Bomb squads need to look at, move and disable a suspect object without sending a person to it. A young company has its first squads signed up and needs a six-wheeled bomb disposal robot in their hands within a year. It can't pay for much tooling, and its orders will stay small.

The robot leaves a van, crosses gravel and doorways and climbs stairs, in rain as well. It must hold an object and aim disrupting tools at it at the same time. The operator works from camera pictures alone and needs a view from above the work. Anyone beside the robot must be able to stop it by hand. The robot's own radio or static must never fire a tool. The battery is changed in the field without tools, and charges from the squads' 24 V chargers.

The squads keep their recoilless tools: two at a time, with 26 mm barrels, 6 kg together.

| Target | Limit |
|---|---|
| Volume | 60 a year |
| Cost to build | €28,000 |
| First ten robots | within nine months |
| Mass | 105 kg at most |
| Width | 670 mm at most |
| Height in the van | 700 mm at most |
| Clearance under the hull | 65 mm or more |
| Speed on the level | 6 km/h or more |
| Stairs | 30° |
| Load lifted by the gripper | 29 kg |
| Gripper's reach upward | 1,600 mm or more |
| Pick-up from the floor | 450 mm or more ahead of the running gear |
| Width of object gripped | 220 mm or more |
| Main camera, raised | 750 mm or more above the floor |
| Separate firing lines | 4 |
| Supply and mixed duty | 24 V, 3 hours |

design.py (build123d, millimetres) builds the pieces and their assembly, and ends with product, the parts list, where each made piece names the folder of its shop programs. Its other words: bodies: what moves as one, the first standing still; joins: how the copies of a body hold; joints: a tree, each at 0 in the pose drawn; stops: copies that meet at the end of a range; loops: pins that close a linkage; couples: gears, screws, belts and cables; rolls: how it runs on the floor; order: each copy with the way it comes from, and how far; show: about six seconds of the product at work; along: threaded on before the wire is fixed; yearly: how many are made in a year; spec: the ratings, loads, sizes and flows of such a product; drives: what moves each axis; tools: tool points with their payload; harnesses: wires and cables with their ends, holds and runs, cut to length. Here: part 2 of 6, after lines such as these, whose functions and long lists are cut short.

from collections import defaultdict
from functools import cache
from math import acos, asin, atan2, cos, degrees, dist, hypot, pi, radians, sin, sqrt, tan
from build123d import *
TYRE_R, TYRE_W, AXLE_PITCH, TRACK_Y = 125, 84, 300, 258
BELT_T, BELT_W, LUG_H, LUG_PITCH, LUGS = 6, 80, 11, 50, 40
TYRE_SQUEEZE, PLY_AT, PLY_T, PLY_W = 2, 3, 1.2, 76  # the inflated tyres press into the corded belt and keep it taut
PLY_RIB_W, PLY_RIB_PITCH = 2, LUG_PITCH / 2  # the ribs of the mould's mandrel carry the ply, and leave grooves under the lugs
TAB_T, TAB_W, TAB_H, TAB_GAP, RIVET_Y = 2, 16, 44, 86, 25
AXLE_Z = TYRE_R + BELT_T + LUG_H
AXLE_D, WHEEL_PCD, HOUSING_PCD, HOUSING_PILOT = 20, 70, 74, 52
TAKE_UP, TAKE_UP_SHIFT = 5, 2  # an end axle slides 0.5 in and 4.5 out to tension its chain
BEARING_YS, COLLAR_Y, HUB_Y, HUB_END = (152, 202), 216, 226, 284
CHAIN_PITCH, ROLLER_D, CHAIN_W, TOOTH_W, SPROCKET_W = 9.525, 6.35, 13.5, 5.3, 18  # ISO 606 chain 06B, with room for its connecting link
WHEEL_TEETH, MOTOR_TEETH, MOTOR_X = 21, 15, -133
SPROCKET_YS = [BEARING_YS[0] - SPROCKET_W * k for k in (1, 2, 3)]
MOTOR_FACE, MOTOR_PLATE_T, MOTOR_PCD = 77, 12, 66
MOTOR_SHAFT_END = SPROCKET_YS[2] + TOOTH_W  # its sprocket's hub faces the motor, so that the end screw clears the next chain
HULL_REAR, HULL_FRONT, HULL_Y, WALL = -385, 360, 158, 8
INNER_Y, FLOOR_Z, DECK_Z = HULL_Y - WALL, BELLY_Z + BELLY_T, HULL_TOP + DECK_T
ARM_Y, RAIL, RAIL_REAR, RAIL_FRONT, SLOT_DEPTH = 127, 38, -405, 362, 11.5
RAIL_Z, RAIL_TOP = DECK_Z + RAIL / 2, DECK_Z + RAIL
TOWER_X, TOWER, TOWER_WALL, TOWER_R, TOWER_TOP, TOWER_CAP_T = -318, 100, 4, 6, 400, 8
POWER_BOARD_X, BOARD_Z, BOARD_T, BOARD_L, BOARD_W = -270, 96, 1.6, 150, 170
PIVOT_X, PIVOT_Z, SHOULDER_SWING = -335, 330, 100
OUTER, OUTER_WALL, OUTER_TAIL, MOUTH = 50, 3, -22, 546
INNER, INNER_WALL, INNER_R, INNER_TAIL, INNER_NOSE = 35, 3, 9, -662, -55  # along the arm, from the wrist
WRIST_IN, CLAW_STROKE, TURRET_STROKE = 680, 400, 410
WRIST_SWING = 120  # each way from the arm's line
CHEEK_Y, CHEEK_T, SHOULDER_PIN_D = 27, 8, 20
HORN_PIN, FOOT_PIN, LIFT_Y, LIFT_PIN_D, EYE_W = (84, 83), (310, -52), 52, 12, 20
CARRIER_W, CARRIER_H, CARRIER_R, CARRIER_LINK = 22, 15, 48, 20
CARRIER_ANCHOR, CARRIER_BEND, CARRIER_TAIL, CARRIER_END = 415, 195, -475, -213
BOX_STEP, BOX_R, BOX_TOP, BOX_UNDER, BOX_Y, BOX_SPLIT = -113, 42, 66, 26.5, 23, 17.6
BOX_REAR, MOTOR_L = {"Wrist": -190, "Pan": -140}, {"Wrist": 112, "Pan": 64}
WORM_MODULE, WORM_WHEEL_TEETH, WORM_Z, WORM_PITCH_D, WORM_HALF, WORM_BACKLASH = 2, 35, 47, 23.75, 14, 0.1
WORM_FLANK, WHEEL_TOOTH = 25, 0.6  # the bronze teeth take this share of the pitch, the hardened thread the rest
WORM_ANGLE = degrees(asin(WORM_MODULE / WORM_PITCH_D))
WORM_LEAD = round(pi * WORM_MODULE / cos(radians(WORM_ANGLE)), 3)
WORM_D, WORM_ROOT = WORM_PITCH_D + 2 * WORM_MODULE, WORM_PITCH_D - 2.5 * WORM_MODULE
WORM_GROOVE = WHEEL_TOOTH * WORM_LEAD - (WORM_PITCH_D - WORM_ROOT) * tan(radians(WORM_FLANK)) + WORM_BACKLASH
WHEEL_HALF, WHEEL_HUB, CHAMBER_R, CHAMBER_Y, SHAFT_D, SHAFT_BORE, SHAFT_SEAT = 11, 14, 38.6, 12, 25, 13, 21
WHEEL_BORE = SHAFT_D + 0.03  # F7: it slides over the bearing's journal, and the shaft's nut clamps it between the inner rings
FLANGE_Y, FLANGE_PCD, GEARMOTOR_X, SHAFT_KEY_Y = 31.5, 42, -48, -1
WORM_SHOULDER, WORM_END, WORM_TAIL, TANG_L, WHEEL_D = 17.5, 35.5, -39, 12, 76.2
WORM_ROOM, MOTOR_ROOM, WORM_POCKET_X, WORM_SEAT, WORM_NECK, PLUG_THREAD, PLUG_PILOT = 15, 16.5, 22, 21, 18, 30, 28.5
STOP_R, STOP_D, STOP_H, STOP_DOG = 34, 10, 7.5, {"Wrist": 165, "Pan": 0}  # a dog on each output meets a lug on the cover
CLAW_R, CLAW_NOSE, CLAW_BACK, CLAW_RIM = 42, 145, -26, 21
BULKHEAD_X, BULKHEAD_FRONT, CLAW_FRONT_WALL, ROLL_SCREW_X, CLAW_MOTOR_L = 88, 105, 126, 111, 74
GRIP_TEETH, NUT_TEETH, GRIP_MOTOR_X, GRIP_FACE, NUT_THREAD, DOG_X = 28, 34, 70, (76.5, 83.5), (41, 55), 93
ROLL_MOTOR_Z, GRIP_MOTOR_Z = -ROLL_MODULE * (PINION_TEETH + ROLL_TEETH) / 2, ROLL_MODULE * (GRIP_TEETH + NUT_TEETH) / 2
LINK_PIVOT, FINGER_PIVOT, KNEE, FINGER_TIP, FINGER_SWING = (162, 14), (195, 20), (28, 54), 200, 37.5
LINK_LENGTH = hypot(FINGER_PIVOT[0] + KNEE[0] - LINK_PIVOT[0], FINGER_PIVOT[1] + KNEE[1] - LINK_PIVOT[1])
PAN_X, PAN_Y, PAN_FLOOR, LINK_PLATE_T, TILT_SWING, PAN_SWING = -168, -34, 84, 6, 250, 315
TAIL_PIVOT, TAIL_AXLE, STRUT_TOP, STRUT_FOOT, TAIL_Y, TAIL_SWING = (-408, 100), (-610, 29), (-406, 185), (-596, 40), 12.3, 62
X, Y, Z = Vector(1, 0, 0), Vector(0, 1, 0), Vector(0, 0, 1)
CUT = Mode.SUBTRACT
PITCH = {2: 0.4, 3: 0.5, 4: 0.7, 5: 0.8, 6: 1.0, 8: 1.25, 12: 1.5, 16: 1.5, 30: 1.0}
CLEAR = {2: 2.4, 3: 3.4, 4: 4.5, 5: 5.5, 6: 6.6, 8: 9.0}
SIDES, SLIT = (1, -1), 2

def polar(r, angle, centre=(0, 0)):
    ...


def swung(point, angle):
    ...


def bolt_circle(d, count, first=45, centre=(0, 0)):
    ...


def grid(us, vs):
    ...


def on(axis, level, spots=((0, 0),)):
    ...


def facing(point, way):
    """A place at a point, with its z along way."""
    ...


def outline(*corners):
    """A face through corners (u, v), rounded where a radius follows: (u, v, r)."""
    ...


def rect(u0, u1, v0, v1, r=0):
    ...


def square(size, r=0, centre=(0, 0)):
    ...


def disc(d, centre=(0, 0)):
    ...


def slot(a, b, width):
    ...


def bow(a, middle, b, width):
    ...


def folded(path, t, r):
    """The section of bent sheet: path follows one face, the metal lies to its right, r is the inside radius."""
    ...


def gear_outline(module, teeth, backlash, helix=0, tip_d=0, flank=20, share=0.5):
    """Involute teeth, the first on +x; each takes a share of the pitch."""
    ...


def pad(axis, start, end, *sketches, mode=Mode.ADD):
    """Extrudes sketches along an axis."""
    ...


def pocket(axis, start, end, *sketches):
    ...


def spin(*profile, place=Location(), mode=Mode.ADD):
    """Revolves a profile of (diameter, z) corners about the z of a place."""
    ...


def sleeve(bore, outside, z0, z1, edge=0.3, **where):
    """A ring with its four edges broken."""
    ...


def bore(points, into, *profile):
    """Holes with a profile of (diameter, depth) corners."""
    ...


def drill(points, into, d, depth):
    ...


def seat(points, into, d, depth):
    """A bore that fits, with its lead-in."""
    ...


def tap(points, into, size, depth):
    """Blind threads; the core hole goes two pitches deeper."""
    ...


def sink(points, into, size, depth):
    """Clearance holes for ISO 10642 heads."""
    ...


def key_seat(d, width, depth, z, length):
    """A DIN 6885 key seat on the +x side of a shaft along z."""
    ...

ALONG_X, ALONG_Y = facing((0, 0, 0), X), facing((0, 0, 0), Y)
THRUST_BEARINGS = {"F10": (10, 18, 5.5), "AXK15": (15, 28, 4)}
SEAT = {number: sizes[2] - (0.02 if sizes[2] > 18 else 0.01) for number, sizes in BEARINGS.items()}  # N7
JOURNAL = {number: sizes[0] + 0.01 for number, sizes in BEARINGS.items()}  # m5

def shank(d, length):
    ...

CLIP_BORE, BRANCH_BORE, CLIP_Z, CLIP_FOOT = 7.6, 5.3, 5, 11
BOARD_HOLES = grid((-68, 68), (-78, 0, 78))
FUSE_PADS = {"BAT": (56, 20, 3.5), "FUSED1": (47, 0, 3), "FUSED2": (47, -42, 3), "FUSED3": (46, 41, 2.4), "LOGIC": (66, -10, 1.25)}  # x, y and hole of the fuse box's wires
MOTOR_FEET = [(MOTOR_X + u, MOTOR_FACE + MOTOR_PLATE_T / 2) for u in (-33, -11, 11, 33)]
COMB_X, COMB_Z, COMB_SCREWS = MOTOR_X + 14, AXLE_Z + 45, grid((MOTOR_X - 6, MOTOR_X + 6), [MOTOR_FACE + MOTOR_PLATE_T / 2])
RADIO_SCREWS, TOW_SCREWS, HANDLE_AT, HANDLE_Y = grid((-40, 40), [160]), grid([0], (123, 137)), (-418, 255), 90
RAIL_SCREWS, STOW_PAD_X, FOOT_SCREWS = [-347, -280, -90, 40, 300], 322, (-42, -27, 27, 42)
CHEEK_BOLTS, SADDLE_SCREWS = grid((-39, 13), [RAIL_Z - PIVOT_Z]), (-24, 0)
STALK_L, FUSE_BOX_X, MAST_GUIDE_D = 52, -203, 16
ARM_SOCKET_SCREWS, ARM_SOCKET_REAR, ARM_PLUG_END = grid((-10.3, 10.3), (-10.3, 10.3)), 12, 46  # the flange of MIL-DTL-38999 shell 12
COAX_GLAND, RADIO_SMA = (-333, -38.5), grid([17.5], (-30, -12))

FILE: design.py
def make_mast_rest():
    with BuildPart() as buffer:
        spin(*shank(6, 8), (6, 0), (25, 0), (23, 21, 3), (0, 21))
    return buffer.part


def make_arm_socket():
    with BuildPart() as socket:
        pad(Z, 0, 2, square(27, 3))
        spin((0, -ARM_SOCKET_REAR), (16.8, -ARM_SOCKET_REAR), (16.8, 2), (19, 2), (19, 14), (0, 14))
        drill(on(Z, 0, ARM_SOCKET_SCREWS), Z, CLEAR[3], 2)
    return socket.part


def make_arm_plug():
    with BuildPart() as plug:  # its coupling ring screws onto the socket; the contacts are left off
        spin((19, 5), (26, 5, 1), (26, 20, 1), (20, 20), (20, 33), (22, 33), (22, 39), (15, 40), (13, ARM_PLUG_END), (0, ARM_PLUG_END), (0, 14), (19, 14))
        pocket(Z, 7, 18, *[disc(2, spot) for spot in bolt_circle(26.6, 12)])
    return plug.part


def make_key_switch():
    with BuildPart() as switch:  # arms the firing circuits; its key is out
        spin((0, -24), (14, -24), (14, -12), (16, -12), (16, 0), (20, 0), (19, 4), (0, 4))
        pocket(Z, 0, 4, rect(-4, 4, -1, 1))
    return switch.part


def make_power_switch():
    with BuildPart() as switch:
        spin((0, -24), (14, -24), (14, -12), (16, -12), (16, 0), (22, 0), (20, 3), (14, 3), (14, 5), (0, 5))
    return switch.part


def make_stop_stalk():
    """Welded to the tower. It holds the stop button's mushroom out behind the rear camera and the arms' plugs, where a palm strikes it."""
    with BuildPart() as stalk:
        spin((11, -TOWER_WALL), (15.8, -TOWER_WALL), (16.8, 0.5 - TOWER_WALL), (16.8, 0), (24, 0), (24, STALK_L - 0.5), (23, STALK_L), (11, STALK_L))
        bore(on(Z, STALK_L), -Z, (16, 0), (16, 13), (14.5, 13), (14.5, 40), (0, 44.35))
    return stalk.part


def make_stop_button():
    with BuildPart() as button:
        spin((0, -24), (14, -24), (14, -10), (16, -10), (16, 0), (22, 0), (22, 6), (12, 6), (12, 11), (40, 11), (40, 19, 6), (0, 21))
    return button.part


def make_tether_socket():
    with BuildPart() as socket:
        spin((0, -14), (16, -14), (16, 0), (26, 0), (26, 3), (22, 3), (22, 15), (18, 15), (18, 6), (0, 6))
    return socket.part


def make_rear_camera():
    with BuildPart() as camera:
        spin((0, -8), (16, -8), (16, 0), (26, 0), (26, 6), (42, 10, 4), (42, 50), (37, 50), (37, 46), (16, 46), (16, 48), (0, 49))
        pad(Z, 46, 47.5, *[disc(4, spot) for spot in bolt_circle(27, 10)])
    return camera.part


def make_whip_antenna():
    with BuildPart() as antenna:
        spin((0, -12), (12, -12), (12, 0), (32, 0), (32, 38, 20), (22, 58), (19, 58), (19, 182), (25, 182), (25, 203, 3), (0, 204))
    return antenna.part


def make_radio():
    with BuildPart() as radio:
        pad(X, 0, 24, rect(-55, 55, 112, 176, 4))
        pocket(X, 21, 24, *[rect(y - 2, y + 2, 112, 176) for y in range(-40, 41, 10)])
        pad(Z, 176, 182, *[disc(6.3, spot) for spot in RADIO_SMA])
        drill(on(X, 0, RADIO_SCREWS), X, 4, 10)
    return radio.part


def bare_board(*pegs):
    with BuildPart() as board:
        pad(Z, 0, BOARD_T, rect(-BOARD_L / 2, BOARD_L / 2, -BOARD_W / 2, BOARD_W / 2))
        for d, spots in ((4.3, BOARD_HOLES), *pegs):
            drill(on(Z, 0, spots), Z, d, BOARD_T)
    return board.part


def make_power_board():
    return bare_board(*[(d, [(x, y)]) for x, y, d in FUSE_PADS.values()])


def make_control_board():
    return bare_board()


# ================================================================ running gear
WHEEL_KEY_Y, SPROCKET_SCREW = (HUB_Y + HUB_END) / 2, on(X, 16.5, [(0, 10.5)])


def make_bearing_housing():
    inner, outer, end = BEARING_YS[0] + 14, BEARING_YS[1], HUB_Y - 2
    with BuildPart() as housing:  # seats for 6204 bearings
        spin((48, INNER_Y), (HOUSING_PILOT - 1, INNER_Y), (HOUSING_PILOT, INNER_Y + 0.5), (HOUSING_PILOT, HULL_Y), (89, HULL_Y), (89, HULL_Y + 6),
             (87, HULL_Y + 7), (56, HULL_Y + 7), (56, end - 1), (54, end), (48, end), (SEAT[6204], end - 0.5), (SEAT[6204], outer), (41, outer), (41, inner),
             (SEAT[6204], inner), (SEAT[6204], INNER_Y + 0.5))
        pocket(Z, HULL_Y, HULL_Y + 7.5, *[slot((u, v - TAKE_UP / 2), (u, v + TAKE_UP / 2), CLEAR[6]) for u, v in bolt_circle(HOUSING_PCD, 4)])
    return housing.part


def axle(sprockets, key):
    """The ends stop short of sprockets and hub, so that the end screws clamp them."""
    start, end, slip = SPROCKET_YS[sprockets - 1] + 0.4, HUB_END - 0.4, AXLE_D - 0.04
    with BuildPart() as shaft:
        spin((0, start), (slip - 1, start), (slip, start + 0.5), (slip, BEARING_YS[0]), (JOURNAL[6204], BEARING_YS[0] + 0.5), (JOURNAL[6204], COLLAR_Y),
             (24, COLLAR_Y), (25, COLLAR_Y + 1), (25, HUB_Y), (slip, HUB_Y), (slip, end - 1), (slip - 2, end), (0, end))
        key_seat(AXLE_D, 6, 3.5, BEARING_YS[0] - sprockets * SPROCKET_W / 2, key)
        key_seat(AXLE_D, 6, 3.5, WHEEL_KEY_Y, 36)
        tap(on(Z, start), Z, 8, 16)
        tap(on(Z, end), -Z, 8, 16)
    return shaft.part


def make_end_axle():
    return axle(2, 28)


def make_middle_axle():
    return axle(3, 45)


def make_axle_spacer():
    with BuildPart() as spacer:
        sleeve(20.5, 27, BEARING_YS[0] + 14, BEARING_YS[1])
    return spacer.part


def make_sprocket_spacer():
    with BuildPart() as spacer:
        sleeve(AXLE_D, 29, 0, SPROCKET_W)
        pocket(Z, 0, SPROCKET_W, rect(0, 12.8, -3, 3))
    return spacer.part


def make_lip_seal():
    with BuildPart() as seal:
        spin((47.2, 0), (47.2, 7), (29, 7), (24.5, 4), (24.5, 3), (30, 5), (44, 5), (44, 0))
    return seal.part


def make_hub():
    web = TRACK_Y - 2
    with BuildPart() as hub:
        spin((21, HUB_Y), (33, HUB_Y), (34, HUB_Y + 0.5), (34, web - 10), (86, web - 10), (88, web - 9), (88, web), (32, web), (32, HUB_END - 1),
             (30, HUB_END), (21, HUB_END), (AXLE_D, HUB_END - 0.5), (AXLE_D, HUB_Y + 0.5))
        pocket(Z, HUB_Y, HUB_END, rect(0, 12.8, -3, 3))
        drill(on(Z, web, bolt_circle(WHEEL_PCD, 4)), -Z, 8, 10)
    return hub.part


def make_rim():
    half = [(32.3, 2), (96, 2, 4), (99, 28, 5), (122, 32, 2), (124, 29), (122, 28.5), (120, 30), (102, 26.5)]
    with BuildPart() as rim:
        spin(*half, *[(c[0], -c[1], *c[2:]) for c in half[::-1]])
        spin((0, 2), (10, 2), (7, 9), (7, 13), (9, 13), (9, 22, 1), (0, 22), place=Pos(41, 0, 0))  # valve
        drill(on(Z, -2, bolt_circle(WHEEL_PCD, 4)), Z, CLEAR[8], 4)
    return rim.part


def make_tyre():
    d, w = 2 * (TYRE_R + TYRE_SQUEEZE), TYRE_W / 2
    outside = [(102, 26.5), (120, 28.3), (126, 28.5), (134, 35), (140, 35), (160, w - 1, 20), (196, w, 20), (228, w - 3, 10), (d - 9, 26), (d - 7, 19),
               (d - 1, 13), (d - 9, 12.5), (d - 9, 9.5), (d, 9)]
    inside = [(102, 20), (130, 24), (170, w - 6, 15), (d - 24, w - 8, 20)]
    with BuildPart() as tyre:  # drawn free
        spin(*outside, *[(c[0], -c[1], *c[2:]) for c in outside[::-1]], *[(c[0], -c[1], *c[2:]) for c in inside], *inside[::-1])
        groove = outline((d / 2 + 2, w + 2), (100, w + 2), (104, w - 3.5), (114, w - 8), (d / 2 - 5, 16),
                         (d / 2 - 5, -16), (114, 8 - w), (104, 3.5 - w), (100, -w - 2), (d / 2 + 2, -w - 2))
        with PolarLocations(0, 26):
            add(Solid.extrude(Plane.XZ.offset(2.5) * groove, Y * 5), mode=CUT)
    return tyre.part


def on_track(run):
    """The place on the track's inner face so far along it, with z outward."""
    half = LUGS * LUG_PITCH / 2
    turned, run = divmod(run + AXLE_PITCH, half)
    wrap = max(run - 2 * AXLE_PITCH, 0) / (half - 2 * AXLE_PITCH) * 180
    return Rot(0, 180 * turned, 0) * Pos(min(run - AXLE_PITCH, AXLE_PITCH), 0, 0) * Rot(0, wrap, 0) * Pos(0, 0, TYRE_R)


TAB_PLACES = [on_track((k + 0.5) * LUG_PITCH) for k in range(0, LUGS, 2)]
TAB_RIVETS = grid([0], (-RIVET_Y, RIVET_Y))


def track_band(start, end):
    """The side view of a layer of the belt, from its inner face."""
    inner, outer = (slot((-AXLE_PITCH, 0), (AXLE_PITCH, 0), 2 * (TYRE_R + more)).outer_wire() for more in (start, end))
    return Face(outer, [inner])


def rivet_holes():
    for place in TAB_PLACES:
        drill([(place * Pos(*spot, BELT_T)).position for spot in TAB_RIVETS], -place.z_axis.direction, 5.2, BELT_T - TAB_T)


def make_track():
    w = BELT_W / 2
    lug = Solid.make_loft([Pos(0, 0, BELT_T - 1.5) * rect(-16, 16, 0.5 - w, w - 0.5).outer_wire(),
                           Pos(0, 0, BELT_T + LUG_H) * rect(-8, 8, 5 - w, w - 5).outer_wire()], ruled=True)
    with BuildPart() as track:
        pad(Y, -w, w, track_band(0, BELT_T))
        with Locations(*[on_track(k * LUG_PITCH) for k in range(LUGS)]):
            add(lug)
        with Locations(*TAB_PLACES):
            Box(TAB_W + 0.6, BELT_W + 2, 2 * TAB_T, mode=CUT)
        pocket(Y, -w, PLY_W - w, track_band(PLY_AT, PLY_AT + PLY_T))
        with Locations(*[on_track((k + 0.5) * PLY_RIB_PITCH) * Pos(0, -w, 0) for k in range(2 * LUGS)]):
            Box(PLY_RIB_W, 2 * PLY_W, 2 * PLY_AT + PLY_T, mode=CUT)
        rivet_holes()
    return track.part


def make_track_ply():
    """It is moulded in taut, over the mandrel's ribs, and sets the belt's length. It stretches 0.3% under the drive's full pull, and holds the rivets."""
    with BuildPart() as ply:
        pad(Y, -BELT_W / 2, PLY_W - BELT_W / 2, track_band(PLY_AT, PLY_AT + PLY_T))
        rivet_holes()
    return ply.part


def make_guide_tab():
    y = TAB_GAP / 2
    with BuildPart() as tab:
        pad(X, -TAB_W / 2, TAB_W / 2, folded([(y, -TAB_H), (y, 0), (-y, 0), (-y, -TAB_H)], TAB_T, 2))
        pad(Y, -y - TAB_T, y + TAB_T, rect(-TAB_W / 2, TAB_W / 2, -TAB_H, 20, 7), mode=Mode.INTERSECT)
        pocket(Y, -y - TAB_T, y + TAB_T, slot((0, -12), (0, 8 - TAB_H), 7))
        drill(on(Z, 0, TAB_RIVETS), Z, 5.2, TAB_T)
    return tab.part


def pitch_radius(teeth):
    return CHAIN_PITCH / 2 / sin(pi / teeth)


def make_sprocket(teeth):
    """A roller's seat lies on +x, over the keyway."""
    r, corners = pitch_radius(teeth), []
    for k in range(teeth):
        for u, v, round_by in ((r + 1.8, -4.4, 0), (r - 7.8, 0, 3.3), (r + 1.8, 4.4, 0)):
            corners.append((*polar(hypot(u, v), degrees(atan2(v, u)) + 360 * k / teeth), round_by))
    with BuildPart() as sprocket:
        pad(Z, 0, TOOTH_W, outline(*corners))
        spin((0, TOOTH_W), (33, TOOTH_W), (33, SPROCKET_W - 2.5), (28, SPROCKET_W), (0, SPROCKET_W))
        pocket(Z, 0, SPROCKET_W, disc(AXLE_D), rect(0, 12.8, -3, 3))
        drill(SPROCKET_SCREW, -X, 4, 4)
    return sprocket.part


def chain_pins(centres, teeth):
    """The pins of a chain from a wheel sprocket at the origin, with a roller on top, to a sprocket at +x."""
    big, small = pitch_radius(WHEEL_TEETH), pitch_radius(teeth)
    leave = degrees(acos((big - small) / centres))
    span, wrap = centres * sin(radians(leave)) / CHAIN_PITCH, leave * teeth / 180
    pins = []
    for k in range(round(2 * span + wrap + (180 - leave) * WHEEL_TEETH / 180)):
        run = k - (90 - leave) * WHEEL_TEETH / 360
        if run < 0:
            pins.append(polar(big, 90))
        elif run < span:
            pins.append(polar(run * CHAIN_PITCH, leave - 90, polar(big, leave)))
        elif run < span + wrap:
            pins.append(polar(small, leave - (run - span) * 360 / teeth, (centres, 0)))
        elif run < 2 * span + wrap:
            pins.append(polar((run - span - wrap) * CHAIN_PITCH, 270 - leave, polar(small, -leave, (centres, 0))))
        else:
            pins.append(polar(big, -leave - (run - 2 * span - wrap) * 360 / WHEEL_TEETH))
    return pins


def make_chain(centres, teeth):
    big, small = pitch_radius(WHEEL_TEETH), pitch_radius(teeth)
    leave = degrees(acos((big - small) / centres))

    def loop(more):
        near = [polar(big + more, a) for a in (leave, 180, -leave)]
        far = [polar(small + more, a, (centres, 0)) for a in (-leave, 0, leave)]
        return Wire([Edge.make_three_point_arc(*near), Edge.make_line(near[2], far[0]), Edge.make_three_point_arc(*far), Edge.make_line(far[2], near[0])])

    with BuildPart() as chain:  # the link plates are drawn as two bands
        for y in (-5.2, 2.9):
            pad(Y, y, y + 2.3, Face(loop(4.1), [loop(-4.1)]))
        for half, d in ((2.9, ROLLER_D), (CHAIN_W / 2, 3.3)):
            pad(Y, -half, half, *[disc(d, pin) for pin in chain_pins(centres, teeth)])
    return chain.part


def make_motor_plate():
    with BuildPart() as plate:
        pad(Y, MOTOR_FACE, MOTOR_FACE + MOTOR_PLATE_T,
            outline((MOTOR_X - 42, FLOOR_Z), (MOTOR_X + 42, FLOOR_Z), (MOTOR_X + 42, AXLE_Z + 42, 30), (MOTOR_X - 42, AXLE_Z + 42, 30)))
        drill(on(Y, MOTOR_FACE, [(MOTOR_X, AXLE_Z)]), Y, 45.3, MOTOR_PLATE_T)
        drill(on(Y, MOTOR_FACE, bolt_circle(MOTOR_PCD, 4, centre=(MOTOR_X, AXLE_Z))), Y, CLEAR[6], MOTOR_PLATE_T)
        tap(on(Z, FLOOR_Z, MOTOR_FEET), Z, 6, 14)
        tap(on(Z, AXLE_Z + 42, COMB_SCREWS), -Z, 4, 8)
    return plate.part


def make_tie_comb():
    with BuildPart() as comb:  # the harnesses cross the motor on its fingers
        pad(Z, COMB_Z - 3, COMB_Z, rect(MOTOR_X - 6, MOTOR_X + 6, -76, MOTOR_FACE), rect(MOTOR_X - 12, MOTOR_X + 12, MOTOR_FACE - 1, MOTOR_FACE + MOTOR_PLATE_T + 1, 2),
            *[shape for y in range(-70, 71, 20) for shape in (rect(MOTOR_X, COMB_X + 6, y - 3, y + 3), rect(COMB_X + 5, COMB_X + 9, y - 5, y + 5, 1))])
        drill(on(Z, COMB_Z, COMB_SCREWS), -Z, CLEAR[4], 3)
    return comb.part


def make_drive_motor():
    with BuildPart() as motor:  # gear head, motor and brake
        spin((20.2, 4), (45, 4), (45, 0), (80, 0), (80, -52), (76, -52), (76, -58), (80, -58), (80, -166), (70, -166), (70, -190, 4), (0, -190), (0, -20), (20.2, -20))
        drill(on(Z, 0, bolt_circle(MOTOR_PCD, 4)), -Z, 6, 12)
    return motor.part


def make_drive_shaft():
    start = MOTOR_SHAFT_END - SPROCKET_W - MOTOR_FACE
    with BuildPart() as shaft:  # with its key
        spin((0, -20), (20, -20), (20, 4.2), (25, 4.2), (25, start), (19.96, start), (19.96, start + SPROCKET_W - 0.4), (0, start + SPROCKET_W - 0.4))
        pad(X, 7, 12.5, slot((0, start + 4), (0, start + SPROCKET_W - 4), 6))
        drill(on(Z, start + SPROCKET_W), -Z, 8, 17)
    return shaft.part


# ================================================================ anti-flip bar
TAIL_TIES = [TAIL_PIVOT, (-411, 79), (-470, 76)]
STRUT_ENDS = [(x - TAIL_PIVOT[0], z - TAIL_PIVOT[1]) for x, z in (STRUT_TOP, STRUT_FOOT)]
STRUT_LENGTH, PISTON_AT = dist(*STRUT_ENDS), 109
STRUT_STROKE = STRUT_LENGTH - dist(STRUT_ENDS[0], swung(STRUT_ENDS[1], -TAIL_SWING))


def make_tail_lug():
    with BuildPart() as lug:
        pad(Y, -3, 3, outline((HULL_REAR, 197), (-417, 197, 10), (-417, 173, 10), (-408, 158, 10), (-408, 125, 10), (-421, 110, 10), (-421, 87, 11),
                              (-397, 87, 8), (-391, 108), (HULL_REAR, 111), (HULL_REAR, 116), (HULL_REAR - 15, 116), (HULL_REAR - 15, 144), (HULL_REAR, 144)))
        drill(on(Y, -3, [TAIL_PIVOT]), Y, 10.3, 6)
        drill(on(Y, -3, [STRUT_TOP]), Y, 6.3, 6)
    return lug.part


def make_tail_plate():
    with BuildPart() as plate:
        pad(Y, -2.5, 2.5, outline((-400.5, 107.5, 7), (-425, 110, 30), (-520, 56, 120), (-570, 58, 20), (-622, 38, 9), (-622, 18, 9), (-500, 24, 160), (-400.5, 72, 15)))
        drill(on(Y, -2.5, TAIL_TIES), Y, CLEAR[5], 5)
        drill(on(Y, -2.5, [STRUT_FOOT]), Y, 8.1, 5)
        drill(on(Y, -2.5, [TAIL_AXLE]), Y, 10.3, 5)
        drill(on(Y, -2.5, [(-583, 30), (-563, 31), (-541, 33), (-519, 36), (-497, 41), (-476, 48), (-456, 57), (-437, 66)]), Y, 9, 5)
    return plate.part


def make_tail_tie():
    with BuildPart() as tie:
        sleeve(5, 10, -TAIL_Y, TAIL_Y)
    return tie.part


def make_strut_pin():
    """Shut in between the plates, behind the wheels."""
    half = [(10, TAIL_Y - 0.1), (8, TAIL_Y - 0.1), (8, TAIL_Y + 4.2), (7, TAIL_Y + 4.7), (0, TAIL_Y + 4.7)]
    with BuildPart() as pin:
        spin(*half, *[(d, -z) for d, z in half[::-1]])
    return pin.part


def make_tail_axle():
    with BuildPart() as shaft:
        spin((0, -26), (9, -26), (10, -25.5), (10, 25.5), (9, 26), (0, 26))
        for s in SIDES:
            tap(on(Z, 26 * s), Z * -s, 6, 10)
    return shaft.part


def make_tail_wheel():
    with BuildPart() as wheel:
        spin((9.97, 17.6), (20, 17.6), (20, 19), (50, 19), (56, 22), (56, 32), (50, 35), (38, 35), (34, 31), (6.6, 31), (6.6, 26), (9.97, 26))
    return wheel.part


def make_strut_barrel():
    with BuildPart() as barrel:
        spin((0, 7), (10, 7), (10, 16), (18, 18), (18, 135), (8.1, 135), (8.1, PISTON_AT + 8), (14.1, PISTON_AT + 8), (14.1, PISTON_AT - STRUT_STROKE),
             (0, PISTON_AT - STRUT_STROKE), place=ALONG_X)
        pad(Y, -12, 12, disc(17))
        drill(on(Y, -12), Y, 10.1, 24)
    return barrel.part


def make_strut_rod():
    with BuildPart() as rod:
        spin((0, PISTON_AT), (14, PISTON_AT), (14, PISTON_AT + 8), (8, PISTON_AT + 8), (8, STRUT_LENGTH - 5), (0, STRUT_LENGTH - 5), place=ALONG_X)
        pad(Y, -5.8, 5.8, disc(16, (STRUT_LENGTH, 0)))
        drill(on(Y, -6, [(STRUT_LENGTH, 0)]), Y, 6.2, 12)
    return rod.part


# ================================================================ shoulders, drawn from the pivot
BRIDGE_SCREWS, BRIDGE_FRONT, BRIDGE_TOP, BRIDGE_PAD_X, BRIDGE_GLAND_Z = [(-50, 3)], -45, 32, -64, -42
BRIDGE_EAR, EAR_SCREW_ZS = (-60, -10), (-48, -23)
LIFT_PIN_END, LIFT_PIN_SEAT = LIFT_Y + EYE_W / 2 + 0.2, 16
SADDLE_REAR, SADDLE_FRONT, SADDLE_FOOT, SADDLE_TOP = -50, 24, DECK_Z + 1 - PIVOT_Z, -61
CHEEK_SCREWS = grid((-36, -12, 12), [SADDLE_TOP - 4.5])


def make_shoulder_cheek():
    with BuildPart() as cheek:
        pad(Y, -CHEEK_T / 2, CHEEK_T / 2, outline((SADDLE_REAR, SADDLE_FOOT, 3), (SADDLE_FRONT, SADDLE_FOOT, 3), (SADDLE_FRONT, -68, 10), (60, -42, 10),
                                                  (60, -18, 10), (20, 46, 22), (-22, 40, 22), (-55, 14, 6), (-55, BRIDGE_EAR[1] + 0.3),
                                                  (BRIDGE_FRONT, BRIDGE_EAR[1] + 0.3), (BRIDGE_FRONT, -62, 3), (SADDLE_REAR, -72, 6)))
        tap(on(X, BRIDGE_FRONT, grid([0], EAR_SCREW_ZS)), X, 4, 12)
        drill(on(Y, -CHEEK_T / 2), Y, SHOULDER_PIN_D, CHEEK_T)
        drill(on(Y, -CHEEK_T / 2, CHEEK_BOLTS), Y, 8.4, CHEEK_T)
        drill(on(Y, -CHEEK_T / 2, BRIDGE_SCREWS), Y, CLEAR[5], CHEEK_T)
        drill(on(Y, -CHEEK_T / 2, CHEEK_SCREWS), Y, CLEAR[4], CHEEK_T)
    return cheek.part


def make_shoulder_saddle():
    """Sits astride the rail between the cheeks, and takes the actuators' pull into the rail's core."""
    with BuildPart() as saddle:
        pad(Z, SADDLE_FOOT, SADDLE_TOP, rect(SADDLE_REAR, SADDLE_FRONT, -CHEEK_Y, CHEEK_Y))
        pocket(Z, SADDLE_FOOT, RAIL_TOP - PIVOT_Z, rect(SADDLE_REAR, SADDLE_FRONT, -RAIL / 2 - 0.1, RAIL / 2 + 0.1))
        drill(on(Y, CHEEK_Y, CHEEK_BOLTS), -Y, 8.4, 2 * CHEEK_Y)
        drill(on(Z, SADDLE_TOP, grid(SADDLE_SCREWS, [0])), -Z, CLEAR[8], 9)
        for s in SIDES:
            tap(on(Y, s * CHEEK_Y, CHEEK_SCREWS), Y * -s, 4, 10)
    return saddle.part


def make_shoulder_bridge():
    with BuildPart() as bridge:
        pad(Y, -CHEEK_Y, CHEEK_Y, outline((BRIDGE_FRONT, -60), (BRIDGE_FRONT, BRIDGE_TOP, 2), (-78, BRIDGE_TOP, 2), (-78, BRIDGE_TOP - 8, 2),
                                          (BRIDGE_FRONT - 10, BRIDGE_TOP - 8, 8.5), (BRIDGE_FRONT - 10, -60)))
        drill(on(X, BRIDGE_FRONT - 10, [(0, BRIDGE_GLAND_Z)]), X, 16, 10)
        drill(on(Z, BRIDGE_TOP, [(BRIDGE_PAD_X, 0)]), -Z, 6, 9)
        for s in SIDES:
            pad(Y, s * CHEEK_Y, s * (CHEEK_Y + CHEEK_T), rect(BRIDGE_FRONT - 10, BRIDGE_FRONT, *BRIDGE_EAR))
            drill(on(X, BRIDGE_FRONT - 10, grid([s * (CHEEK_Y + CHEEK_T / 2)], EAR_SCREW_ZS)), X, CLEAR[4], 10)
            tap(on(Y, s * CHEEK_Y, BRIDGE_SCREWS), Y * -s, 5, 10)
    return bridge.part


def make_shoulder_pin():
    end, d = CHEEK_Y + CHEEK_T, SHOULDER_PIN_D - 0.04
    with BuildPart() as pin:
        spin((0, 0.3 - end), (d - 2, 0.3 - end), (d, 1.3 - end), (d, end), (27, end), (27, end + 2.5), (26, end + 3), (0, end + 3))
        tap(on(Z, 0.3 - end), Z, 8, 16)
    return pin.part


def make_lift_foot():
    base = RAIL_TOP - PIVOT_Z - FOOT_PIN[1]
    with BuildPart() as foot:
        pad(Y, -RAIL / 2, RAIL / 2, outline((-51, base), (51, base), (51, base + 8), (14, base + 8, 5.5), (14, 14, 10), (-14, 14, 10),
                                            (-14, base + 8, 5.5), (-51, base + 8)))
        seat(on(Y, RAIL / 2), -Y, LIFT_PIN_SEAT, RAIL)
        drill(on(Z, base, grid(FOOT_SCREWS, [0])), Z, CLEAR[8], 8)
        drill(on(Z, 14), -Z, 5, 7)
    return foot.part

def make_lift_pin():
    neck, d = LIFT_Y - EYE_W / 2 - 0.2, LIFT_PIN_D - 0.06
    half = [(LIFT_PIN_SEAT + 0.04, neck - 1.5), (15.2, neck), (d, neck), (d, LIFT_PIN_END - 0.5), (d - 1, LIFT_PIN_END), (0, LIFT_PIN_END)]
    with BuildPart() as pin:
        spin(*half, *[(size, -z) for size, z in half[::-1]])
        for s in SIDES:
            tap(on(Z, s * LIFT_PIN_END), Z * -s, 6, 12)
    return pin.part


def make_lift_motor():
    """Motor and gear case of a shoulder actuator in their boot, drawn from the foot pin."""
    with BuildPart() as motor:
        pad(X, 13, 120, slot((0, 2), (0, 36), 46))
        fillet(motor.edges().group_by(Axis.X)[0], 12)
        fillet(motor.edges().group_by(Axis.X)[-1], 4)
        pad(Y, -EYE_W / 2, EYE_W / 2, slot((0, 0), (14, 0), 22))
        drill(on(Y, -EYE_W / 2), Y, LIFT_PIN_D, EYE_W)
        drill(on(X, 120), -X, 20.2, 84)
    return motor.part


def make_lift_tube():
    with BuildPart() as tube:
        sleeve(20.2, 32, 120, 222, place=ALONG_X)
    return tube.part


def make_lift_wiper():
    with BuildPart() as cap:
        sleeve(20.1, 33.5, 222, 240, 1, place=ALONG_X)
    return cap.part


def make_lift_rod():
    with BuildPart() as rod:
        pad(X, -222, -16, disc(20))
    return rod.part


def make_lift_eye():
    with BuildPart() as eye:
        pad(Y, -EYE_W / 2, EYE_W / 2, outline((-16, -12), (12, -12, 8), (12, 12, 8), (-16, 12)))
        drill(on(Y, -EYE_W / 2), Y, LIFT_PIN_D, EYE_W)
    return eye.part


# ================================================================ telescopes
GUIDE_L, GUIDE_PLAY, ROD_PIN_X, CROSS_PIN_SEAT, TUBE_BOLT, TUBE_DOWEL = 26, 0.3, 28, 7.98, (-66, 0), (-98, 0)
PIN_SLOT = (INNER_TAIL - 5, 0), (ROD_PIN_X - WRIST_IN + 1, 0)  # the inner tube's tail runs past the cross pin: fully out, the guides stay 93 apart or more
WIPER_SCREWS, REACH_ROD_END = grid((-19, 19), (-19, 19)), -190
GUIDE_SCREWS, SLIDER_SCREWS = grid((MOUTH - 18, MOUTH - 8), (-18.5, 18.5)), grid([INNER_TAIL + 21], (-5, 5))
UNDER_CLIPS, SIDE_CLIP, ANCHOR_SCREW, LEAD_HOLE_X = (175, 265, 400), (488, 10), CARRIER_ANCHOR - 10, -120


def make_outer_tube():
    half = OUTER / 2
    with BuildPart() as tube:
        pad(X, OUTER_TAIL, MOUTH, square(OUTER, OUTER_WALL))
        pocket(X, OUTER_TAIL, MOUTH, square(OUTER - 2 * OUTER_WALL))
        drill(on(Y, half), -Y, 32, OUTER)
        drill(on(Y, half, [(ROD_PIN_X, 0)]), -Y, CROSS_PIN_SEAT, OUTER)
        for s in SIDES:
            drill(on(Y, s * half, GUIDE_SCREWS), Y * -s, CLEAR[3], OUTER_WALL)
            drill(on(Y, s * half, [SIDE_CLIP]), Y * -s, 3, OUTER_WALL)
        drill(on(Z, -half, grid(UNDER_CLIPS, [0])), Z, 3, OUTER_WALL)
        drill(on(Z, half, [(ANCHOR_SCREW, 0)]), -Z, 3, OUTER_WALL)
    return tube.part


def make_pivot_boss():
    half = OUTER / 2
    with BuildPart() as boss:  # bored after welding
        spin((0, -half), (29, -half), (31.9, 1.5 - half), (31.9, half - 1.5), (29, half), (0, half))
        seat(on(Z, half), -Z, 24, OUTER)
    return boss.part


def make_shoulder_bush():
    with BuildPart() as bush:
        spin((20.6, 7), (23, 7), (24.06, 8), (24.06, OUTER / 2), (31, OUTER / 2), (31, CHEEK_Y - 0.15), (21, CHEEK_Y - 0.15), (20.05, CHEEK_Y - 0.65), (20.05, 7.3))
    return bush.part


def make_horn():
    x, z = HORN_PIN
    with BuildPart() as horn:
        pad(Y, -22, 22, outline((x - 32, OUTER / 2), (x + 28, OUTER / 2), (x + 13, z + 15, 12), (x - 13, z + 15, 12)))
        seat(on(Y, 22, [HORN_PIN]), -Y, LIFT_PIN_SEAT, 44)
        drill(on(Z, z + 15, [(x, 0)]), -Z, 5, 8)
        pocket(Y, -22, 22, outline((x - 23, 32, 7), (x + 20, 32, 7), (x + 13, 66, 7), (x - 14, 66, 7)))
    return horn.part


def make_chin_plate():
    """Guards the cable under the mouth."""
    with BuildPart() as plate:
        pad(Y, -1.5, 1.5, outline((418, -OUTER / 2), (432, -43, 12), (470, -43, 12), (484, -OUTER / 2)))
    return plate.part


def make_mouth_guide():
    size = OUTER - 2 * OUTER_WALL - 0.2
    with BuildPart() as guide:  # its eight screws take up its own play
        pad(X, MOUTH - GUIDE_L, MOUTH, square(size, 1))
        pad(X, MOUTH, MOUTH + 3, square(OUTER, OUTER_WALL))
        pocket(X, MOUTH - GUIDE_L, MOUTH + 3, square(INNER + GUIDE_PLAY, INNER_R + GUIDE_PLAY / 2))
        tap(on(X, MOUTH + 3, WIPER_SCREWS), -X, 3, 7)
        for s in SIDES:
            tap(on(Y, s * size / 2, GUIDE_SCREWS), Y * -s, 3, 7.8)
    return guide.part


def make_mouth_wiper():
    with BuildPart() as wiper:  # drawn free; its edge scrapes the inner tube
        pad(X, MOUTH + 3, MOUTH + 5, square(OUTER - 1, OUTER_WALL))
        pocket(X, MOUTH + 3, MOUTH + 5, square(INNER - 0.4, INNER_R))
        drill(on(X, MOUTH + 3, WIPER_SCREWS), X, CLEAR[3], 2)
    return wiper.part


def make_tail_slider():
    size = OUTER - 2 * OUTER_WALL - GUIDE_PLAY
    with BuildPart() as slider:
        pad(X, INNER_TAIL, INNER_TAIL + GUIDE_L, square(size, 2))
        pocket(X, INNER_TAIL, INNER_TAIL + GUIDE_L, square(INNER + 0.1, INNER_R))
        for s in SIDES:
            pocket(X, INNER_TAIL, INNER_TAIL + GUIDE_L, disc(17, (0, s * (size / 2 + 7.7))))  # passes the tips of the clips' screws
            sink(on(Y, s * size / 2, SLIDER_SCREWS), Y * -s, 3, 5)
        pocket(X, INNER_TAIL, PIN_SLOT[1][0] + 4.5, rect(-size, size, -4.5, 4.5))
    return slider.part


def make_inner_tube():
    with BuildPart() as tube:
        pad(X, INNER_TAIL, INNER_NOSE, square(INNER, INNER_R))
        pocket(X, INNER_TAIL, INNER_NOSE, square(INNER - 2 * INNER_WALL, INNER_R - INNER_WALL))
        pocket(Y, -INNER / 2, INNER / 2, slot(*PIN_SLOT, 9))
        drill(on(Y, INNER / 2, [TUBE_BOLT, TUBE_DOWEL]), -Y, 8.2, INNER)
        for s in SIDES:
            drill(on(Y, s * INNER / 2, SLIDER_SCREWS), Y * -s, 3, INNER_WALL)
        drill(on(Y, -INNER / 2, [(LEAD_HOLE_X, 0)]), Y, 8, INNER_WALL)
    return tube.part


def make_reach_actuator():
    """Motor, gears and thrust bearing fill the 110 ahead of the rod, which keeps 40 in the case at full stroke."""
    mouth, floor, end = ROD_PIN_X + 12 - WRIST_IN, REACH_ROD_END + 1, TUBE_BOLT[0] - 11
    with BuildPart() as case:
        spin((18.1, mouth), (28, mouth), (28, end - 1), (12, end), (12, end + 6), (0, end + 6), (0, floor), (18.1, floor), place=ALONG_X)
        pad(Y, -14.2, 14.2, disc(16, TUBE_BOLT))
        drill(on(Y, -15, [TUBE_BOLT]), Y, 8.1, 30)
        drill(on(Y, -14, [(LEAD_HOLE_X, 0)]), Y, 12, 4)  # the leads lie in this well while the case slides in
    return case.part


def make_reach_rod():
    with BuildPart() as rod:
        pad(X, ROD_PIN_X - 9, WRIST_IN + REACH_ROD_END, disc(18))
        drill(on(Y, -9, [(ROD_PIN_X, 0)]), Y, 8, 18)
    return rod.part


CARRIER_LOW, CARRIER_HIGH = OUTER / 2 + 3.3 + CARRIER_H / 2, BOX_TOP + 3 + CARRIER_H / 2
CARRIER_TOP = CARRIER_LOW + 2 * CARRIER_R
CARRIER_PIN, CARRIER_KNEE, CARRIER_PIVOT = (CARRIER_TAIL - 6, CARRIER_TOP), (CARRIER_TAIL + 24, CARRIER_TOP), (CARRIER_END - 26, CARRIER_HIGH)
CARRIER_EARS, SHELF_SCREWS, SHELF_CLIP_X = grid([CARRIER_END - 8], (-16, 16)), grid([-185], (-15, 9)), -197


def chain_links(*corners):
    """A stretch of energy chain, by the corners (x, z) of its middle line."""
    with BuildLine(mode=Mode.PRIVATE) as middle:
        FilletPolyline(*[(x, 0, z) for x, z in corners], radius=CARRIER_R - 0.5)
    line = middle.wire()
    links = [Plane(line @ (s / line.length), x_dir=Y, z_dir=line % (s / line.length)).location for s in range(CARRIER_LINK, int(line.length) - 18, CARRIER_LINK)]
    section = Face(rect(-CARRIER_W / 2, CARRIER_W / 2, -CARRIER_H / 2, CARRIER_H / 2).outer_wire(),
                   [rect(1.5 - CARRIER_W / 2, CARRIER_W / 2 - 1.5, 1.5 - CARRIER_H / 2, CARRIER_H / 2 - 1.5).outer_wire()])
    sweep(Plane(line @ 0, x_dir=Y, z_dir=line % 0) * section, line)
    with Locations(*links):
        Box(CARRIER_W - 7, CARRIER_H + 2, 7, mode=CUT)
        with Locations((0, 5.5), (0, -5.5)):
            Box(CARRIER_W + 2, 6, 1.5, mode=CUT)


def chain_pins_at(pin, root):
    """Two side plates whose studs snap into the next link."""
    y = CARRIER_W / 2
    for s in SIDES:
        pad(Y, s * y, s * (y + 2), slot(pin, (root, pin[1]), 11))
        spin((0, 0), (5, 0), (3, 1), (0, 1), place=facing(on(Y, s * y, [pin])[0], Y * -s))


def make_cable_chain(out):
    """The links that roll, drawn from the wrist, with the telescope so far out."""
    back = CARRIER_BEND - CARRIER_R - WRIST_IN - out / 2
    with BuildPart() as chain:
        chain_links((CARRIER_ANCHOR - WRIST_IN - out, CARRIER_LOW), (back, CARRIER_LOW), (back, CARRIER_TOP), (CARRIER_TAIL, CARRIER_TOP))
        drill(on(Y, -CARRIER_W / 2, [CARRIER_PIN]), Y, 5, CARRIER_W)
    return chain.part


def make_chain_tail():
    """The links that never reach the loop, with a cable clamp in the first. They bend 15 degrees the same way as the loop, and run straight to the bracket's pivot."""
    slope = degrees(atan2(CARRIER_PIVOT[1] - CARRIER_KNEE[1], CARRIER_PIVOT[0] - CARRIER_KNEE[0]))
    with BuildPart() as tail:  # its knee is free to flatten, and the run then slopes 13 to 7 degrees over the stroke
        chain_links((CARRIER_TAIL, CARRIER_TOP), CARRIER_KNEE, polar(5, slope, CARRIER_PIVOT))
        pad(X, CARRIER_TAIL + 5, CARRIER_TAIL + 15, rect(-10, 10, CARRIER_TOP - 6.5, CARRIER_TOP + 6.5))
        drill(on(X, CARRIER_TAIL + 5, [(0, CARRIER_TOP)]), X, CLIP_BORE, 10)
        drill(on(Y, -CARRIER_W / 2, [CARRIER_PIVOT]), Y, 5, CARRIER_W)
        chain_pins_at(CARRIER_PIN, CARRIER_TAIL + 8)
    return tail.part


def make_chain_bracket():
    """The pivoting end bracket: the last link swings freely on its studs, so no link is bent backward and its ears take no moment."""
    y, high, rear = CARRIER_W / 2, CARRIER_H / 2, CARRIER_PIVOT[0] + 8
    with BuildPart() as bracket:
        pad(X, rear, CARRIER_END, rect(-y, y, CARRIER_HIGH - high, CARRIER_HIGH + high))
        pocket(X, rear, CARRIER_END, rect(1.5 - y, y - 1.5, CARRIER_HIGH + 1 - high, CARRIER_HIGH + high - 1.5))
        chain_pins_at(CARRIER_PIVOT, rear + 2)
        for u, v in CARRIER_EARS:
            pad(Z, BOX_TOP + 3, BOX_TOP + 4.5, rect(u - 6, u + 6, v - 5.5, v + 5.5))
        drill(on(Z, BOX_TOP + 3, CARRIER_EARS), Z, CLEAR[3], 1.5)
    return bracket.part


def make_chain_anchor():
    y, top = CARRIER_W / 2 + 0.2, OUTER / 2
    with BuildPart() as anchor:
        pad(X, CARRIER_ANCHOR - 20, CARRIER_ANCHOR, outline((-y - 2, top), (y + 2, top), (y + 2, top + 17), (y, top + 17), (y, top + 3), (-y, top + 3), (-y, top + 17), (-y - 2, top + 17)))
        pad(Y, -3, 3, Pos(CARRIER_ANCHOR, top) * outline((0, 0), (2, 0), (2, 5.4), (13, 5.4), (13, 7.4), (0, 7.4)))  # tongue for a cable tie
        sink(on(Z, top + 3, [(ANCHOR_SCREW, 0)]), -Z, 3, 3)
    return anchor.part


def make_chain_shelf():
    with BuildPart() as shelf:
        pad(Z, BOX_TOP, BOX_TOP + 3, rect(CARRIER_END - 18, -172, -22, 22, 4))
        drill(on(Z, BOX_TOP, CARRIER_EARS), Z, 3, 3)
        drill(on(Z, BOX_TOP, SHELF_SCREWS), Z, CLEAR[4], 3)
        drill(on(Z, BOX_TOP, [(SHELF_CLIP_X, CLIP_FOOT)]), Z, 3, 3)
    return shelf.part


# ================================================================ worm boxes, drawn from the output axis
COVER_SCREWS = {kind: [(36, 62), (37, 25), (-26, 62), (rear + 5, 44), (-42, 19)] for kind, rear in BOX_REAR.items()}
COVER_SCREWS["Wrist"] += [(-44, -19), (-82, -21.3), (-108, 23), (-35, 61), (-56, 23), (-66, 23)]
MOTOR_BLOCK_SCREWS, GEARMOTOR_SCREWS = grid([GEARMOTOR_X + 4], (WORM_Z - 8, WORM_Z + 8)), grid((-13, 13), [WORM_Z])
BOX_GROMMET = {"Wrist": (on(Y, -BOX_Y, [(BOX_REAR["Wrist"] + 18, WORM_Z)]), -Y), "Pan": (on(Z, BOX_TOP, [(BOX_REAR["Pan"] + 18, 0)]), Z)}
BOX_CLIP = {"Wrist": (-90, 35), "Pan": (-94, 44)}
PAN_SCREWS = [(12, 44), (-12, 44), (-62, 44)]
STOP_RANGE = {"Wrist": (0, TILT_SWING), "Pan": (45 - PAN_SWING, 45)}


def stop_arc(middle, span):
    return bow(*[polar(STOP_R, middle + s * span / 2) for s in (-1, 0, 1)], STOP_D)


def box_outline(kind):
    """The round belly holds the wheel, the hump the motor; the wrist boxes also take the inner tube."""
    hump = [(BOX_R, BOX_TOP, 3), (BOX_REAR[kind], BOX_TOP, 3), (BOX_REAR[kind], BOX_UNDER, 3)]
    if kind == "Wrist":
        return outline(*hump, (BOX_STEP, BOX_UNDER, 6.5), (BOX_STEP, -25, 3), (-34.4, -25, 8), (-17.4, -BOX_R, BOX_R - 0.1), (BOX_R, -BOX_R, BOX_R))
    return outline(*hump, (-48, BOX_UNDER, 8), (-48, -BOX_R, BOX_R), (BOX_R, -BOX_R, BOX_R))


def worm_box(kind):
    core = PLUG_THREAD - PITCH[PLUG_THREAD]
    with BuildPart() as box:
        pad(Y, -BOX_Y, BOX_SPLIT, box_outline(kind))
        pocket(Y, -CHAMBER_Y, BOX_SPLIT, disc(2 * CHAMBER_R))
        pocket(Y, -WORM_ROOM, BOX_SPLIT, rect(-WORM_POCKET_X, WORM_POCKET_X, 24, WORM_Z + WORM_ROOM, 6.5))
        pocket(Y, -BOX_SPLIT, BOX_SPLIT, rect(BOX_REAR[kind] + 10, WORM_TAIL, WORM_Z - MOTOR_ROOM, WORM_Z + MOTOR_ROOM, 6.5))
        seat(on(Y, -CHAMBER_Y), -Y, SEAT[6805], SHAFT_SEAT - CHAMBER_Y)  # 6805 bearing
        drill(on(Y, -BOX_Y), Y, 33, 2)
        bore(on(X, BOX_R, [(0, WORM_Z)]), -X, (PLUG_THREAD, 0), (PLUG_THREAD, 8), (core, 8), (core, 10), (PLUG_PILOT, 10), (PLUG_PILOT, BOX_R - WORM_HALF),
             (WORM_SEAT, BOX_R - WORM_HALF), (WORM_SEAT, BOX_R + WORM_END), (16, BOX_R + WORM_END), (16, BOX_R - WORM_TAIL + 1))  # the plug, and the rear NX 12 bearing
        sink(on(Y, -BOX_Y, MOTOR_BLOCK_SCREWS), Y, 3, 6)
        drill(BOX_GROMMET[kind][0], -BOX_GROMMET[kind][1], 8, 6)
        drill(on(Y, -BOX_Y, [BOX_CLIP[kind]]), Y, 3, 6)
        tap(on(Y, BOX_SPLIT, COVER_SCREWS[kind]), -Y, 3, 6)
        if kind == "Wrist":
            pocket(Y, -INNER / 2, BOX_SPLIT, rect(BOX_STEP - 10, INNER_NOSE + 7, -BOX_SPLIT, BOX_SPLIT, 6.5))
            drill(on(Y, -BOX_Y, [TUBE_BOLT]), Y, 8.2, 6)
            drill(on(Y, -BOX_Y, [TUBE_DOWEL]), Y, 8, 6)
            tap(on(Z, BOX_TOP, SHELF_SCREWS), -Z, 4, 9)
        else:
            drill(on(Y, -BOX_Y, PAN_SCREWS), Y, 5, BOX_Y - WORM_ROOM)
    return box.part


def worm_cover(kind):
    low, high = STOP_RANGE[kind]
    lug = stop_arc(STOP_DOG[kind] - (low + high) / 2 + 180, 360 - (high - low) - 4 * degrees(asin(STOP_D / 2 / STOP_R)))
    with BuildPart() as cover:
        pad(Y, BOX_SPLIT, BOX_Y, box_outline(kind))
        pad(Y, BOX_SPLIT - 2, BOX_SPLIT, disc(2 * CHAMBER_R - 0.1))  # pilot
        pad(Y, CHAMBER_Y, BOX_SPLIT, disc(45))
        pad(Y, BOX_Y, BOX_Y + STOP_H, lug)
        seat(on(Y, CHAMBER_Y), Y, SEAT[6805], SHAFT_SEAT - CHAMBER_Y)  # 6805 bearing
        drill(on(Y, BOX_Y), -Y, 33, 2)
        drill(on(Y, BOX_Y, COVER_SCREWS[kind]), -Y, CLEAR[3], 6)
        if kind == "Wrist":
            drill(on(Y, BOX_Y, [TUBE_BOLT]), -Y, 8.2, 6)
            drill(on(Y, BOX_Y, [TUBE_DOWEL]), -Y, 8, 6)
    return cover.part


def make_wrist_box():
    return worm_box("Wrist")


def make_wrist_cover():
    return worm_cover("Wrist")


def make_pan_box():
    return worm_box("Pan")


def make_pan_cover():
    return worm_cover("Pan")


def make_motor_block():
    with BuildPart() as block:
        pad(X, GEARMOTOR_X, GEARMOTOR_X + 8, rect(-BOX_SPLIT, BOX_SPLIT - 0.4, WORM_Z - 12.5, WORM_Z + 12.5, 1))
        drill(on(X, GEARMOTOR_X, [(0, WORM_Z)]), X, 16, 8)
        sink(on(X, GEARMOTOR_X + 8, GEARMOTOR_SCREWS), -X, 3, 8)
        tap(on(Y, -BOX_SPLIT, MOTOR_BLOCK_SCREWS), Y, 3, 6)
    return block.part


def make_worm_motor(kind):
    with BuildPart() as motor:
        spin((8.1, 2), (15.95, 2), (15.95, 0), (32, 0), (32, -36), (30, -36), (30, -MOTOR_L[kind]), (0, -MOTOR_L[kind]), (0, -10), (8.1, -10))
        drill(on(Z, 0, grid((-13, 13), [0])), -Z, 3, 6)
    return motor.part


def make_worm_motor_shaft():
    end = WORM_TAIL + TANG_L - 0.5 - GEARMOTOR_X
    with BuildPart() as shaft:  # two flats drive the worm's socket
        pad(Z, -10, end, disc(8))
        pocket(Z, 8, end, rect(-5, 5, 3, 5), rect(-5, 5, -5, -3))
    return shaft.part


def make_worm_bearing():
    """Needles run on the worm's hardened journal; the balls take its thrust: 4.6 kN at most, of 8 kN static."""
    with BuildPart() as cup:
        spin((19.2, WORM_SHOULDER + 0.2), (20.4, WORM_SHOULDER + 0.2), (WORM_SEAT, WORM_SHOULDER + 0.5), (WORM_SEAT, WORM_END - 0.3), (20.4, WORM_END),
             (12.03, WORM_END), (12.03, WORM_SHOULDER + 2), (19.2, WORM_SHOULDER + 2))
    return cup.part


def make_worm_bearing_washer():
    with BuildPart() as washer:
        sleeve(12, 19, WORM_SHOULDER, WORM_SHOULDER + 2)
    return washer.part


def make_worm():
    """One right-hand start; at z = 0 the groove lies on +x."""
    root, tip = WORM_ROOT / 2, WORM_D / 2 + 0.2
    wide = WORM_GROOVE / 2 + (tip - root) * tan(radians(WORM_FLANK))
    section = Plane.XZ * outline((root, -WORM_GROOVE / 2), (tip, -wide), (tip, wide), (root, WORM_GROOVE / 2))
    turn = Solid.sweep(section, Wire([Edge.make_helix(WORM_LEAD, WORM_LEAD, root)]), is_frenet=True)
    half = [(WORM_D, WORM_HALF - 1.5), (WORM_D - 3, WORM_HALF), (WORM_NECK, WORM_HALF), (WORM_NECK, WORM_SHOULDER), (12, WORM_SHOULDER)]
    with BuildPart() as worm:
        spin((0, WORM_TAIL), (11, WORM_TAIL), (12, WORM_TAIL + 0.5), *[(d, -z) for d, z in half[::-1]], *half,
             (12, WORM_END - 1), (11, WORM_END - 0.5), (0, WORM_END - 0.5), place=Rot(0, 0, 45))
        for k in range(-3, 3):
            add(Pos(0, 0, k * WORM_LEAD) * turn, mode=CUT, clean=False)
        pocket(Z, WORM_TAIL, WORM_TAIL + TANG_L, (disc(8.1) & rect(-5, 5, -3.03, 3.03)).face())
    return worm.part


def make_worm_plug():
    """It shuts the bore that the worm goes in by, carries the front NX 12 bearing inside its pilot, and sets the worm's end play."""
    nose, pilot = WORM_POCKET_X, PLUG_PILOT - 0.03
    with BuildPart() as plug:  # M30 x 1
        spin((0, nose), (pilot - 2, nose), (pilot, nose + 1), (pilot, WORM_END), (PLUG_THREAD, WORM_END + 0.8),
             (PLUG_THREAD, BOX_R - 0.5), (PLUG_THREAD - 1, BOX_R), (0, BOX_R))
        seat(on(Z, nose), Z, WORM_SEAT, WORM_END - nose)
        drill(on(Z, BOX_R, grid((-7, 7), [0])), -Z, 3.2, 4)
    return plug.part


def make_worm_wheel():
    twist = degrees(2 * WHEEL_HALF * tan(radians(WORM_ANGLE)) / (WORM_Z - WORM_PITCH_D / 2))
    teeth = Pos(0, 0, -WHEEL_HALF) * Rot(0, 0, -twist / 2) * gear_outline(WORM_MODULE, WORM_WHEEL_TEETH, WORM_BACKLASH, WORM_ANGLE, WHEEL_D, WORM_FLANK, WHEEL_TOOTH)
    hub = [(35, WHEEL_HUB - 1), (28.8, WHEEL_HUB - 1), (28.8, WHEEL_HUB), (0, WHEEL_HUB)]
    with BuildPart() as wheel:  # its flanks are hobbed to the worm and touch it along lines, but are drawn as plain helices
        add(Solid.extrude_linear_with_rotation(teeth, (0, 0, -WHEEL_HALF), (0, 0, 2 * WHEEL_HALF), twist))
        Torus(WORM_Z, WORM_PITCH_D / 2 - WORM_MODULE, rotation=(0, 0, 180 / WORM_WHEEL_TEETH), mode=CUT)  # throat
        spin(*hub, *[(d, -z) for d, z in hub[::-1]])
        bore(on(Z, -WHEEL_HUB), Z, (SHAFT_D + 1, 0), (WHEEL_BORE, 0.5), (WHEEL_BORE, 2 * WHEEL_HUB - 0.5), (SHAFT_D + 1, 2 * WHEEL_HUB))
        pocket(Z, -WHEEL_HUB, WHEEL_HUB, rect(0, 15.8, -4, 4))
    return wheel.part


def make_output_shaft():
    d, journal = SHAFT_D - 0.01, JOURNAL[6805]
    with BuildPart() as shaft:  # hollow for the cables; M25 x 1.5 for a KM5 nut
        spin((SHAFT_BORE + 2, -32), (23, -32), (d, -31), (d, -25), (22.6, -25), (22.6, -22), (d, -22), (journal, -21.5), (journal, SHAFT_SEAT), (28.6, SHAFT_SEAT),
             (28.6, FLANGE_Y - 8), (54, FLANGE_Y - 8), (54, FLANGE_Y), (24.9, FLANGE_Y), (24.9, FLANGE_Y + 2.5), (23.9, FLANGE_Y + 3),
             (SHAFT_BORE + 2, FLANGE_Y + 3), (SHAFT_BORE, FLANGE_Y + 2), (SHAFT_BORE, -31))
        key_seat(SHAFT_D, 8, 4, SHAFT_KEY_Y, 25)
        drill(on(Z, FLANGE_Y, bolt_circle(FLANGE_PCD, 4)), -Z, 6, 8)
    return shaft.part


def make_shaft_spacer():
    with BuildPart() as spacer:
        sleeve(SHAFT_D + 0.1, 28.8, 0, 4)
    return spacer.part


def make_shaft_nut():
    with BuildPart() as nut:
        spin((SHAFT_D, 0), (32, 0), (38, 2), (38, 7), (SHAFT_D, 7))
        pocket(Z, 0, 7, *[Rot(0, 0, a) * rect(17, 20, -2.5, 2.5) for a in range(0, 360, 90)])
    return nut.part


def make_bumper():
    with BuildPart() as bumper:
        spin((0, 0), (24, 0), (20, -10), (0, -10))
    return bumper.part


# ================================================================ claw, drawn along its roll axis from the wrist
CLAW_SCREWS = [(-27, 26), (-27, -26), (138, 35), (138, -35)]
NOSE_SCREWS, BULKHEAD_SCREWS = grid((-13, 13), (-23, 23)), grid([BULKHEAD_FRONT - 4.5], (-32, 32))
GRIP_SCREWS, ROLL_SCREWS, GRIP_LEGS = grid((-8.5, 8.5), [GRIP_MOTOR_Z]), grid((-8.5, 8.5), [ROLL_MOTOR_Z]), grid((-16.5, 16.5), (-9, 26))
CAMERA_BOX_SCREWS, CLAW_POSTS, CLAW_GROMMET = [(97, -17), (132, 17)], grid((50, 66), [-19]), (2, 5)
COVER_TOP, CAMERA_BOX_REAR, CAMERA_BOX_Y, CLAW_CAMERA_X = CLAW_RIM + 3, 92, 40, 138


def rod_travel(opening):
    """How far the push rod stands out when each finger has swung open by so many degrees."""
    x, z = swung(KNEE, opening)
    return LINK_PIVOT[0] + sqrt(LINK_LENGTH ** 2 - (FINGER_PIVOT[1] + z - LINK_PIVOT[1]) ** 2) - x - FINGER_PIVOT[0]


ROD_STROKE, ROD_SHOULDER = rod_travel(FINGER_SWING), NUT_THREAD[1] + 1
ROD_TAIL, ROD_END = round(NUT_THREAD[0] - ROD_STROKE), FINGER_PIVOT[0] + 8.1 + THRUST_BEARINGS["F10"][2]


def claw_outline():
    return outline((CLAW_NOSE, -CLAW_R, 4), (CLAW_NOSE, CLAW_R, 4), (-CLAW_R, CLAW_R, CLAW_R), (-CLAW_R, -CLAW_R, CLAW_R))


def make_claw_housing():
    wall = CLAW_NOSE - CLAW_FRONT_WALL
    with BuildPart() as housing:
        pad(Y, CLAW_BACK, CLAW_RIM, claw_outline())
        pad(Y, CLAW_BACK - STOP_H, CLAW_BACK, stop_arc(STOP_DOG["Wrist"] - TILT_SWING / 2, TILT_SWING - 2 * WRIST_SWING))
        pocket(Y, -CLAW_RIM, CLAW_RIM, outline((CLAW_FRONT_WALL, -39, 7), (CLAW_FRONT_WALL, 39, 7), (-8, 39, 12), (-35, 9, 20), (-35, -9, 20), (-8, -39, 12)))
        drill(on(Y, CLAW_BACK), Y, 25, 5)
        sink(on(Y, -CLAW_RIM, bolt_circle(FLANGE_PCD, 4)), -Y, 6, 5)
        bore(on(X, CLAW_NOSE), -X, (33, 0), (SEAT[6804], 0.5), (SEAT[6804], 7), (28, 7), (28, wall))  # 6804 bearing
        bore(on(X, CLAW_NOSE, [(0, ROLL_MOTOR_Z)]), -X, (16, 0), (SEAT[6700], 0.5), (SEAT[6700], wall - 1), (13, wall - 1), (13, wall + 0.1))  # 6700 bearing
        tap(on(X, CLAW_NOSE, NOSE_SCREWS), -X, 4, 9)
        tap(on(Y, CLAW_RIM, CLAW_SCREWS), -Y, 3, 8)
        drill(on(Y, CLAW_BACK, BULKHEAD_SCREWS), Y, CLEAR[4], 5)
    return housing.part
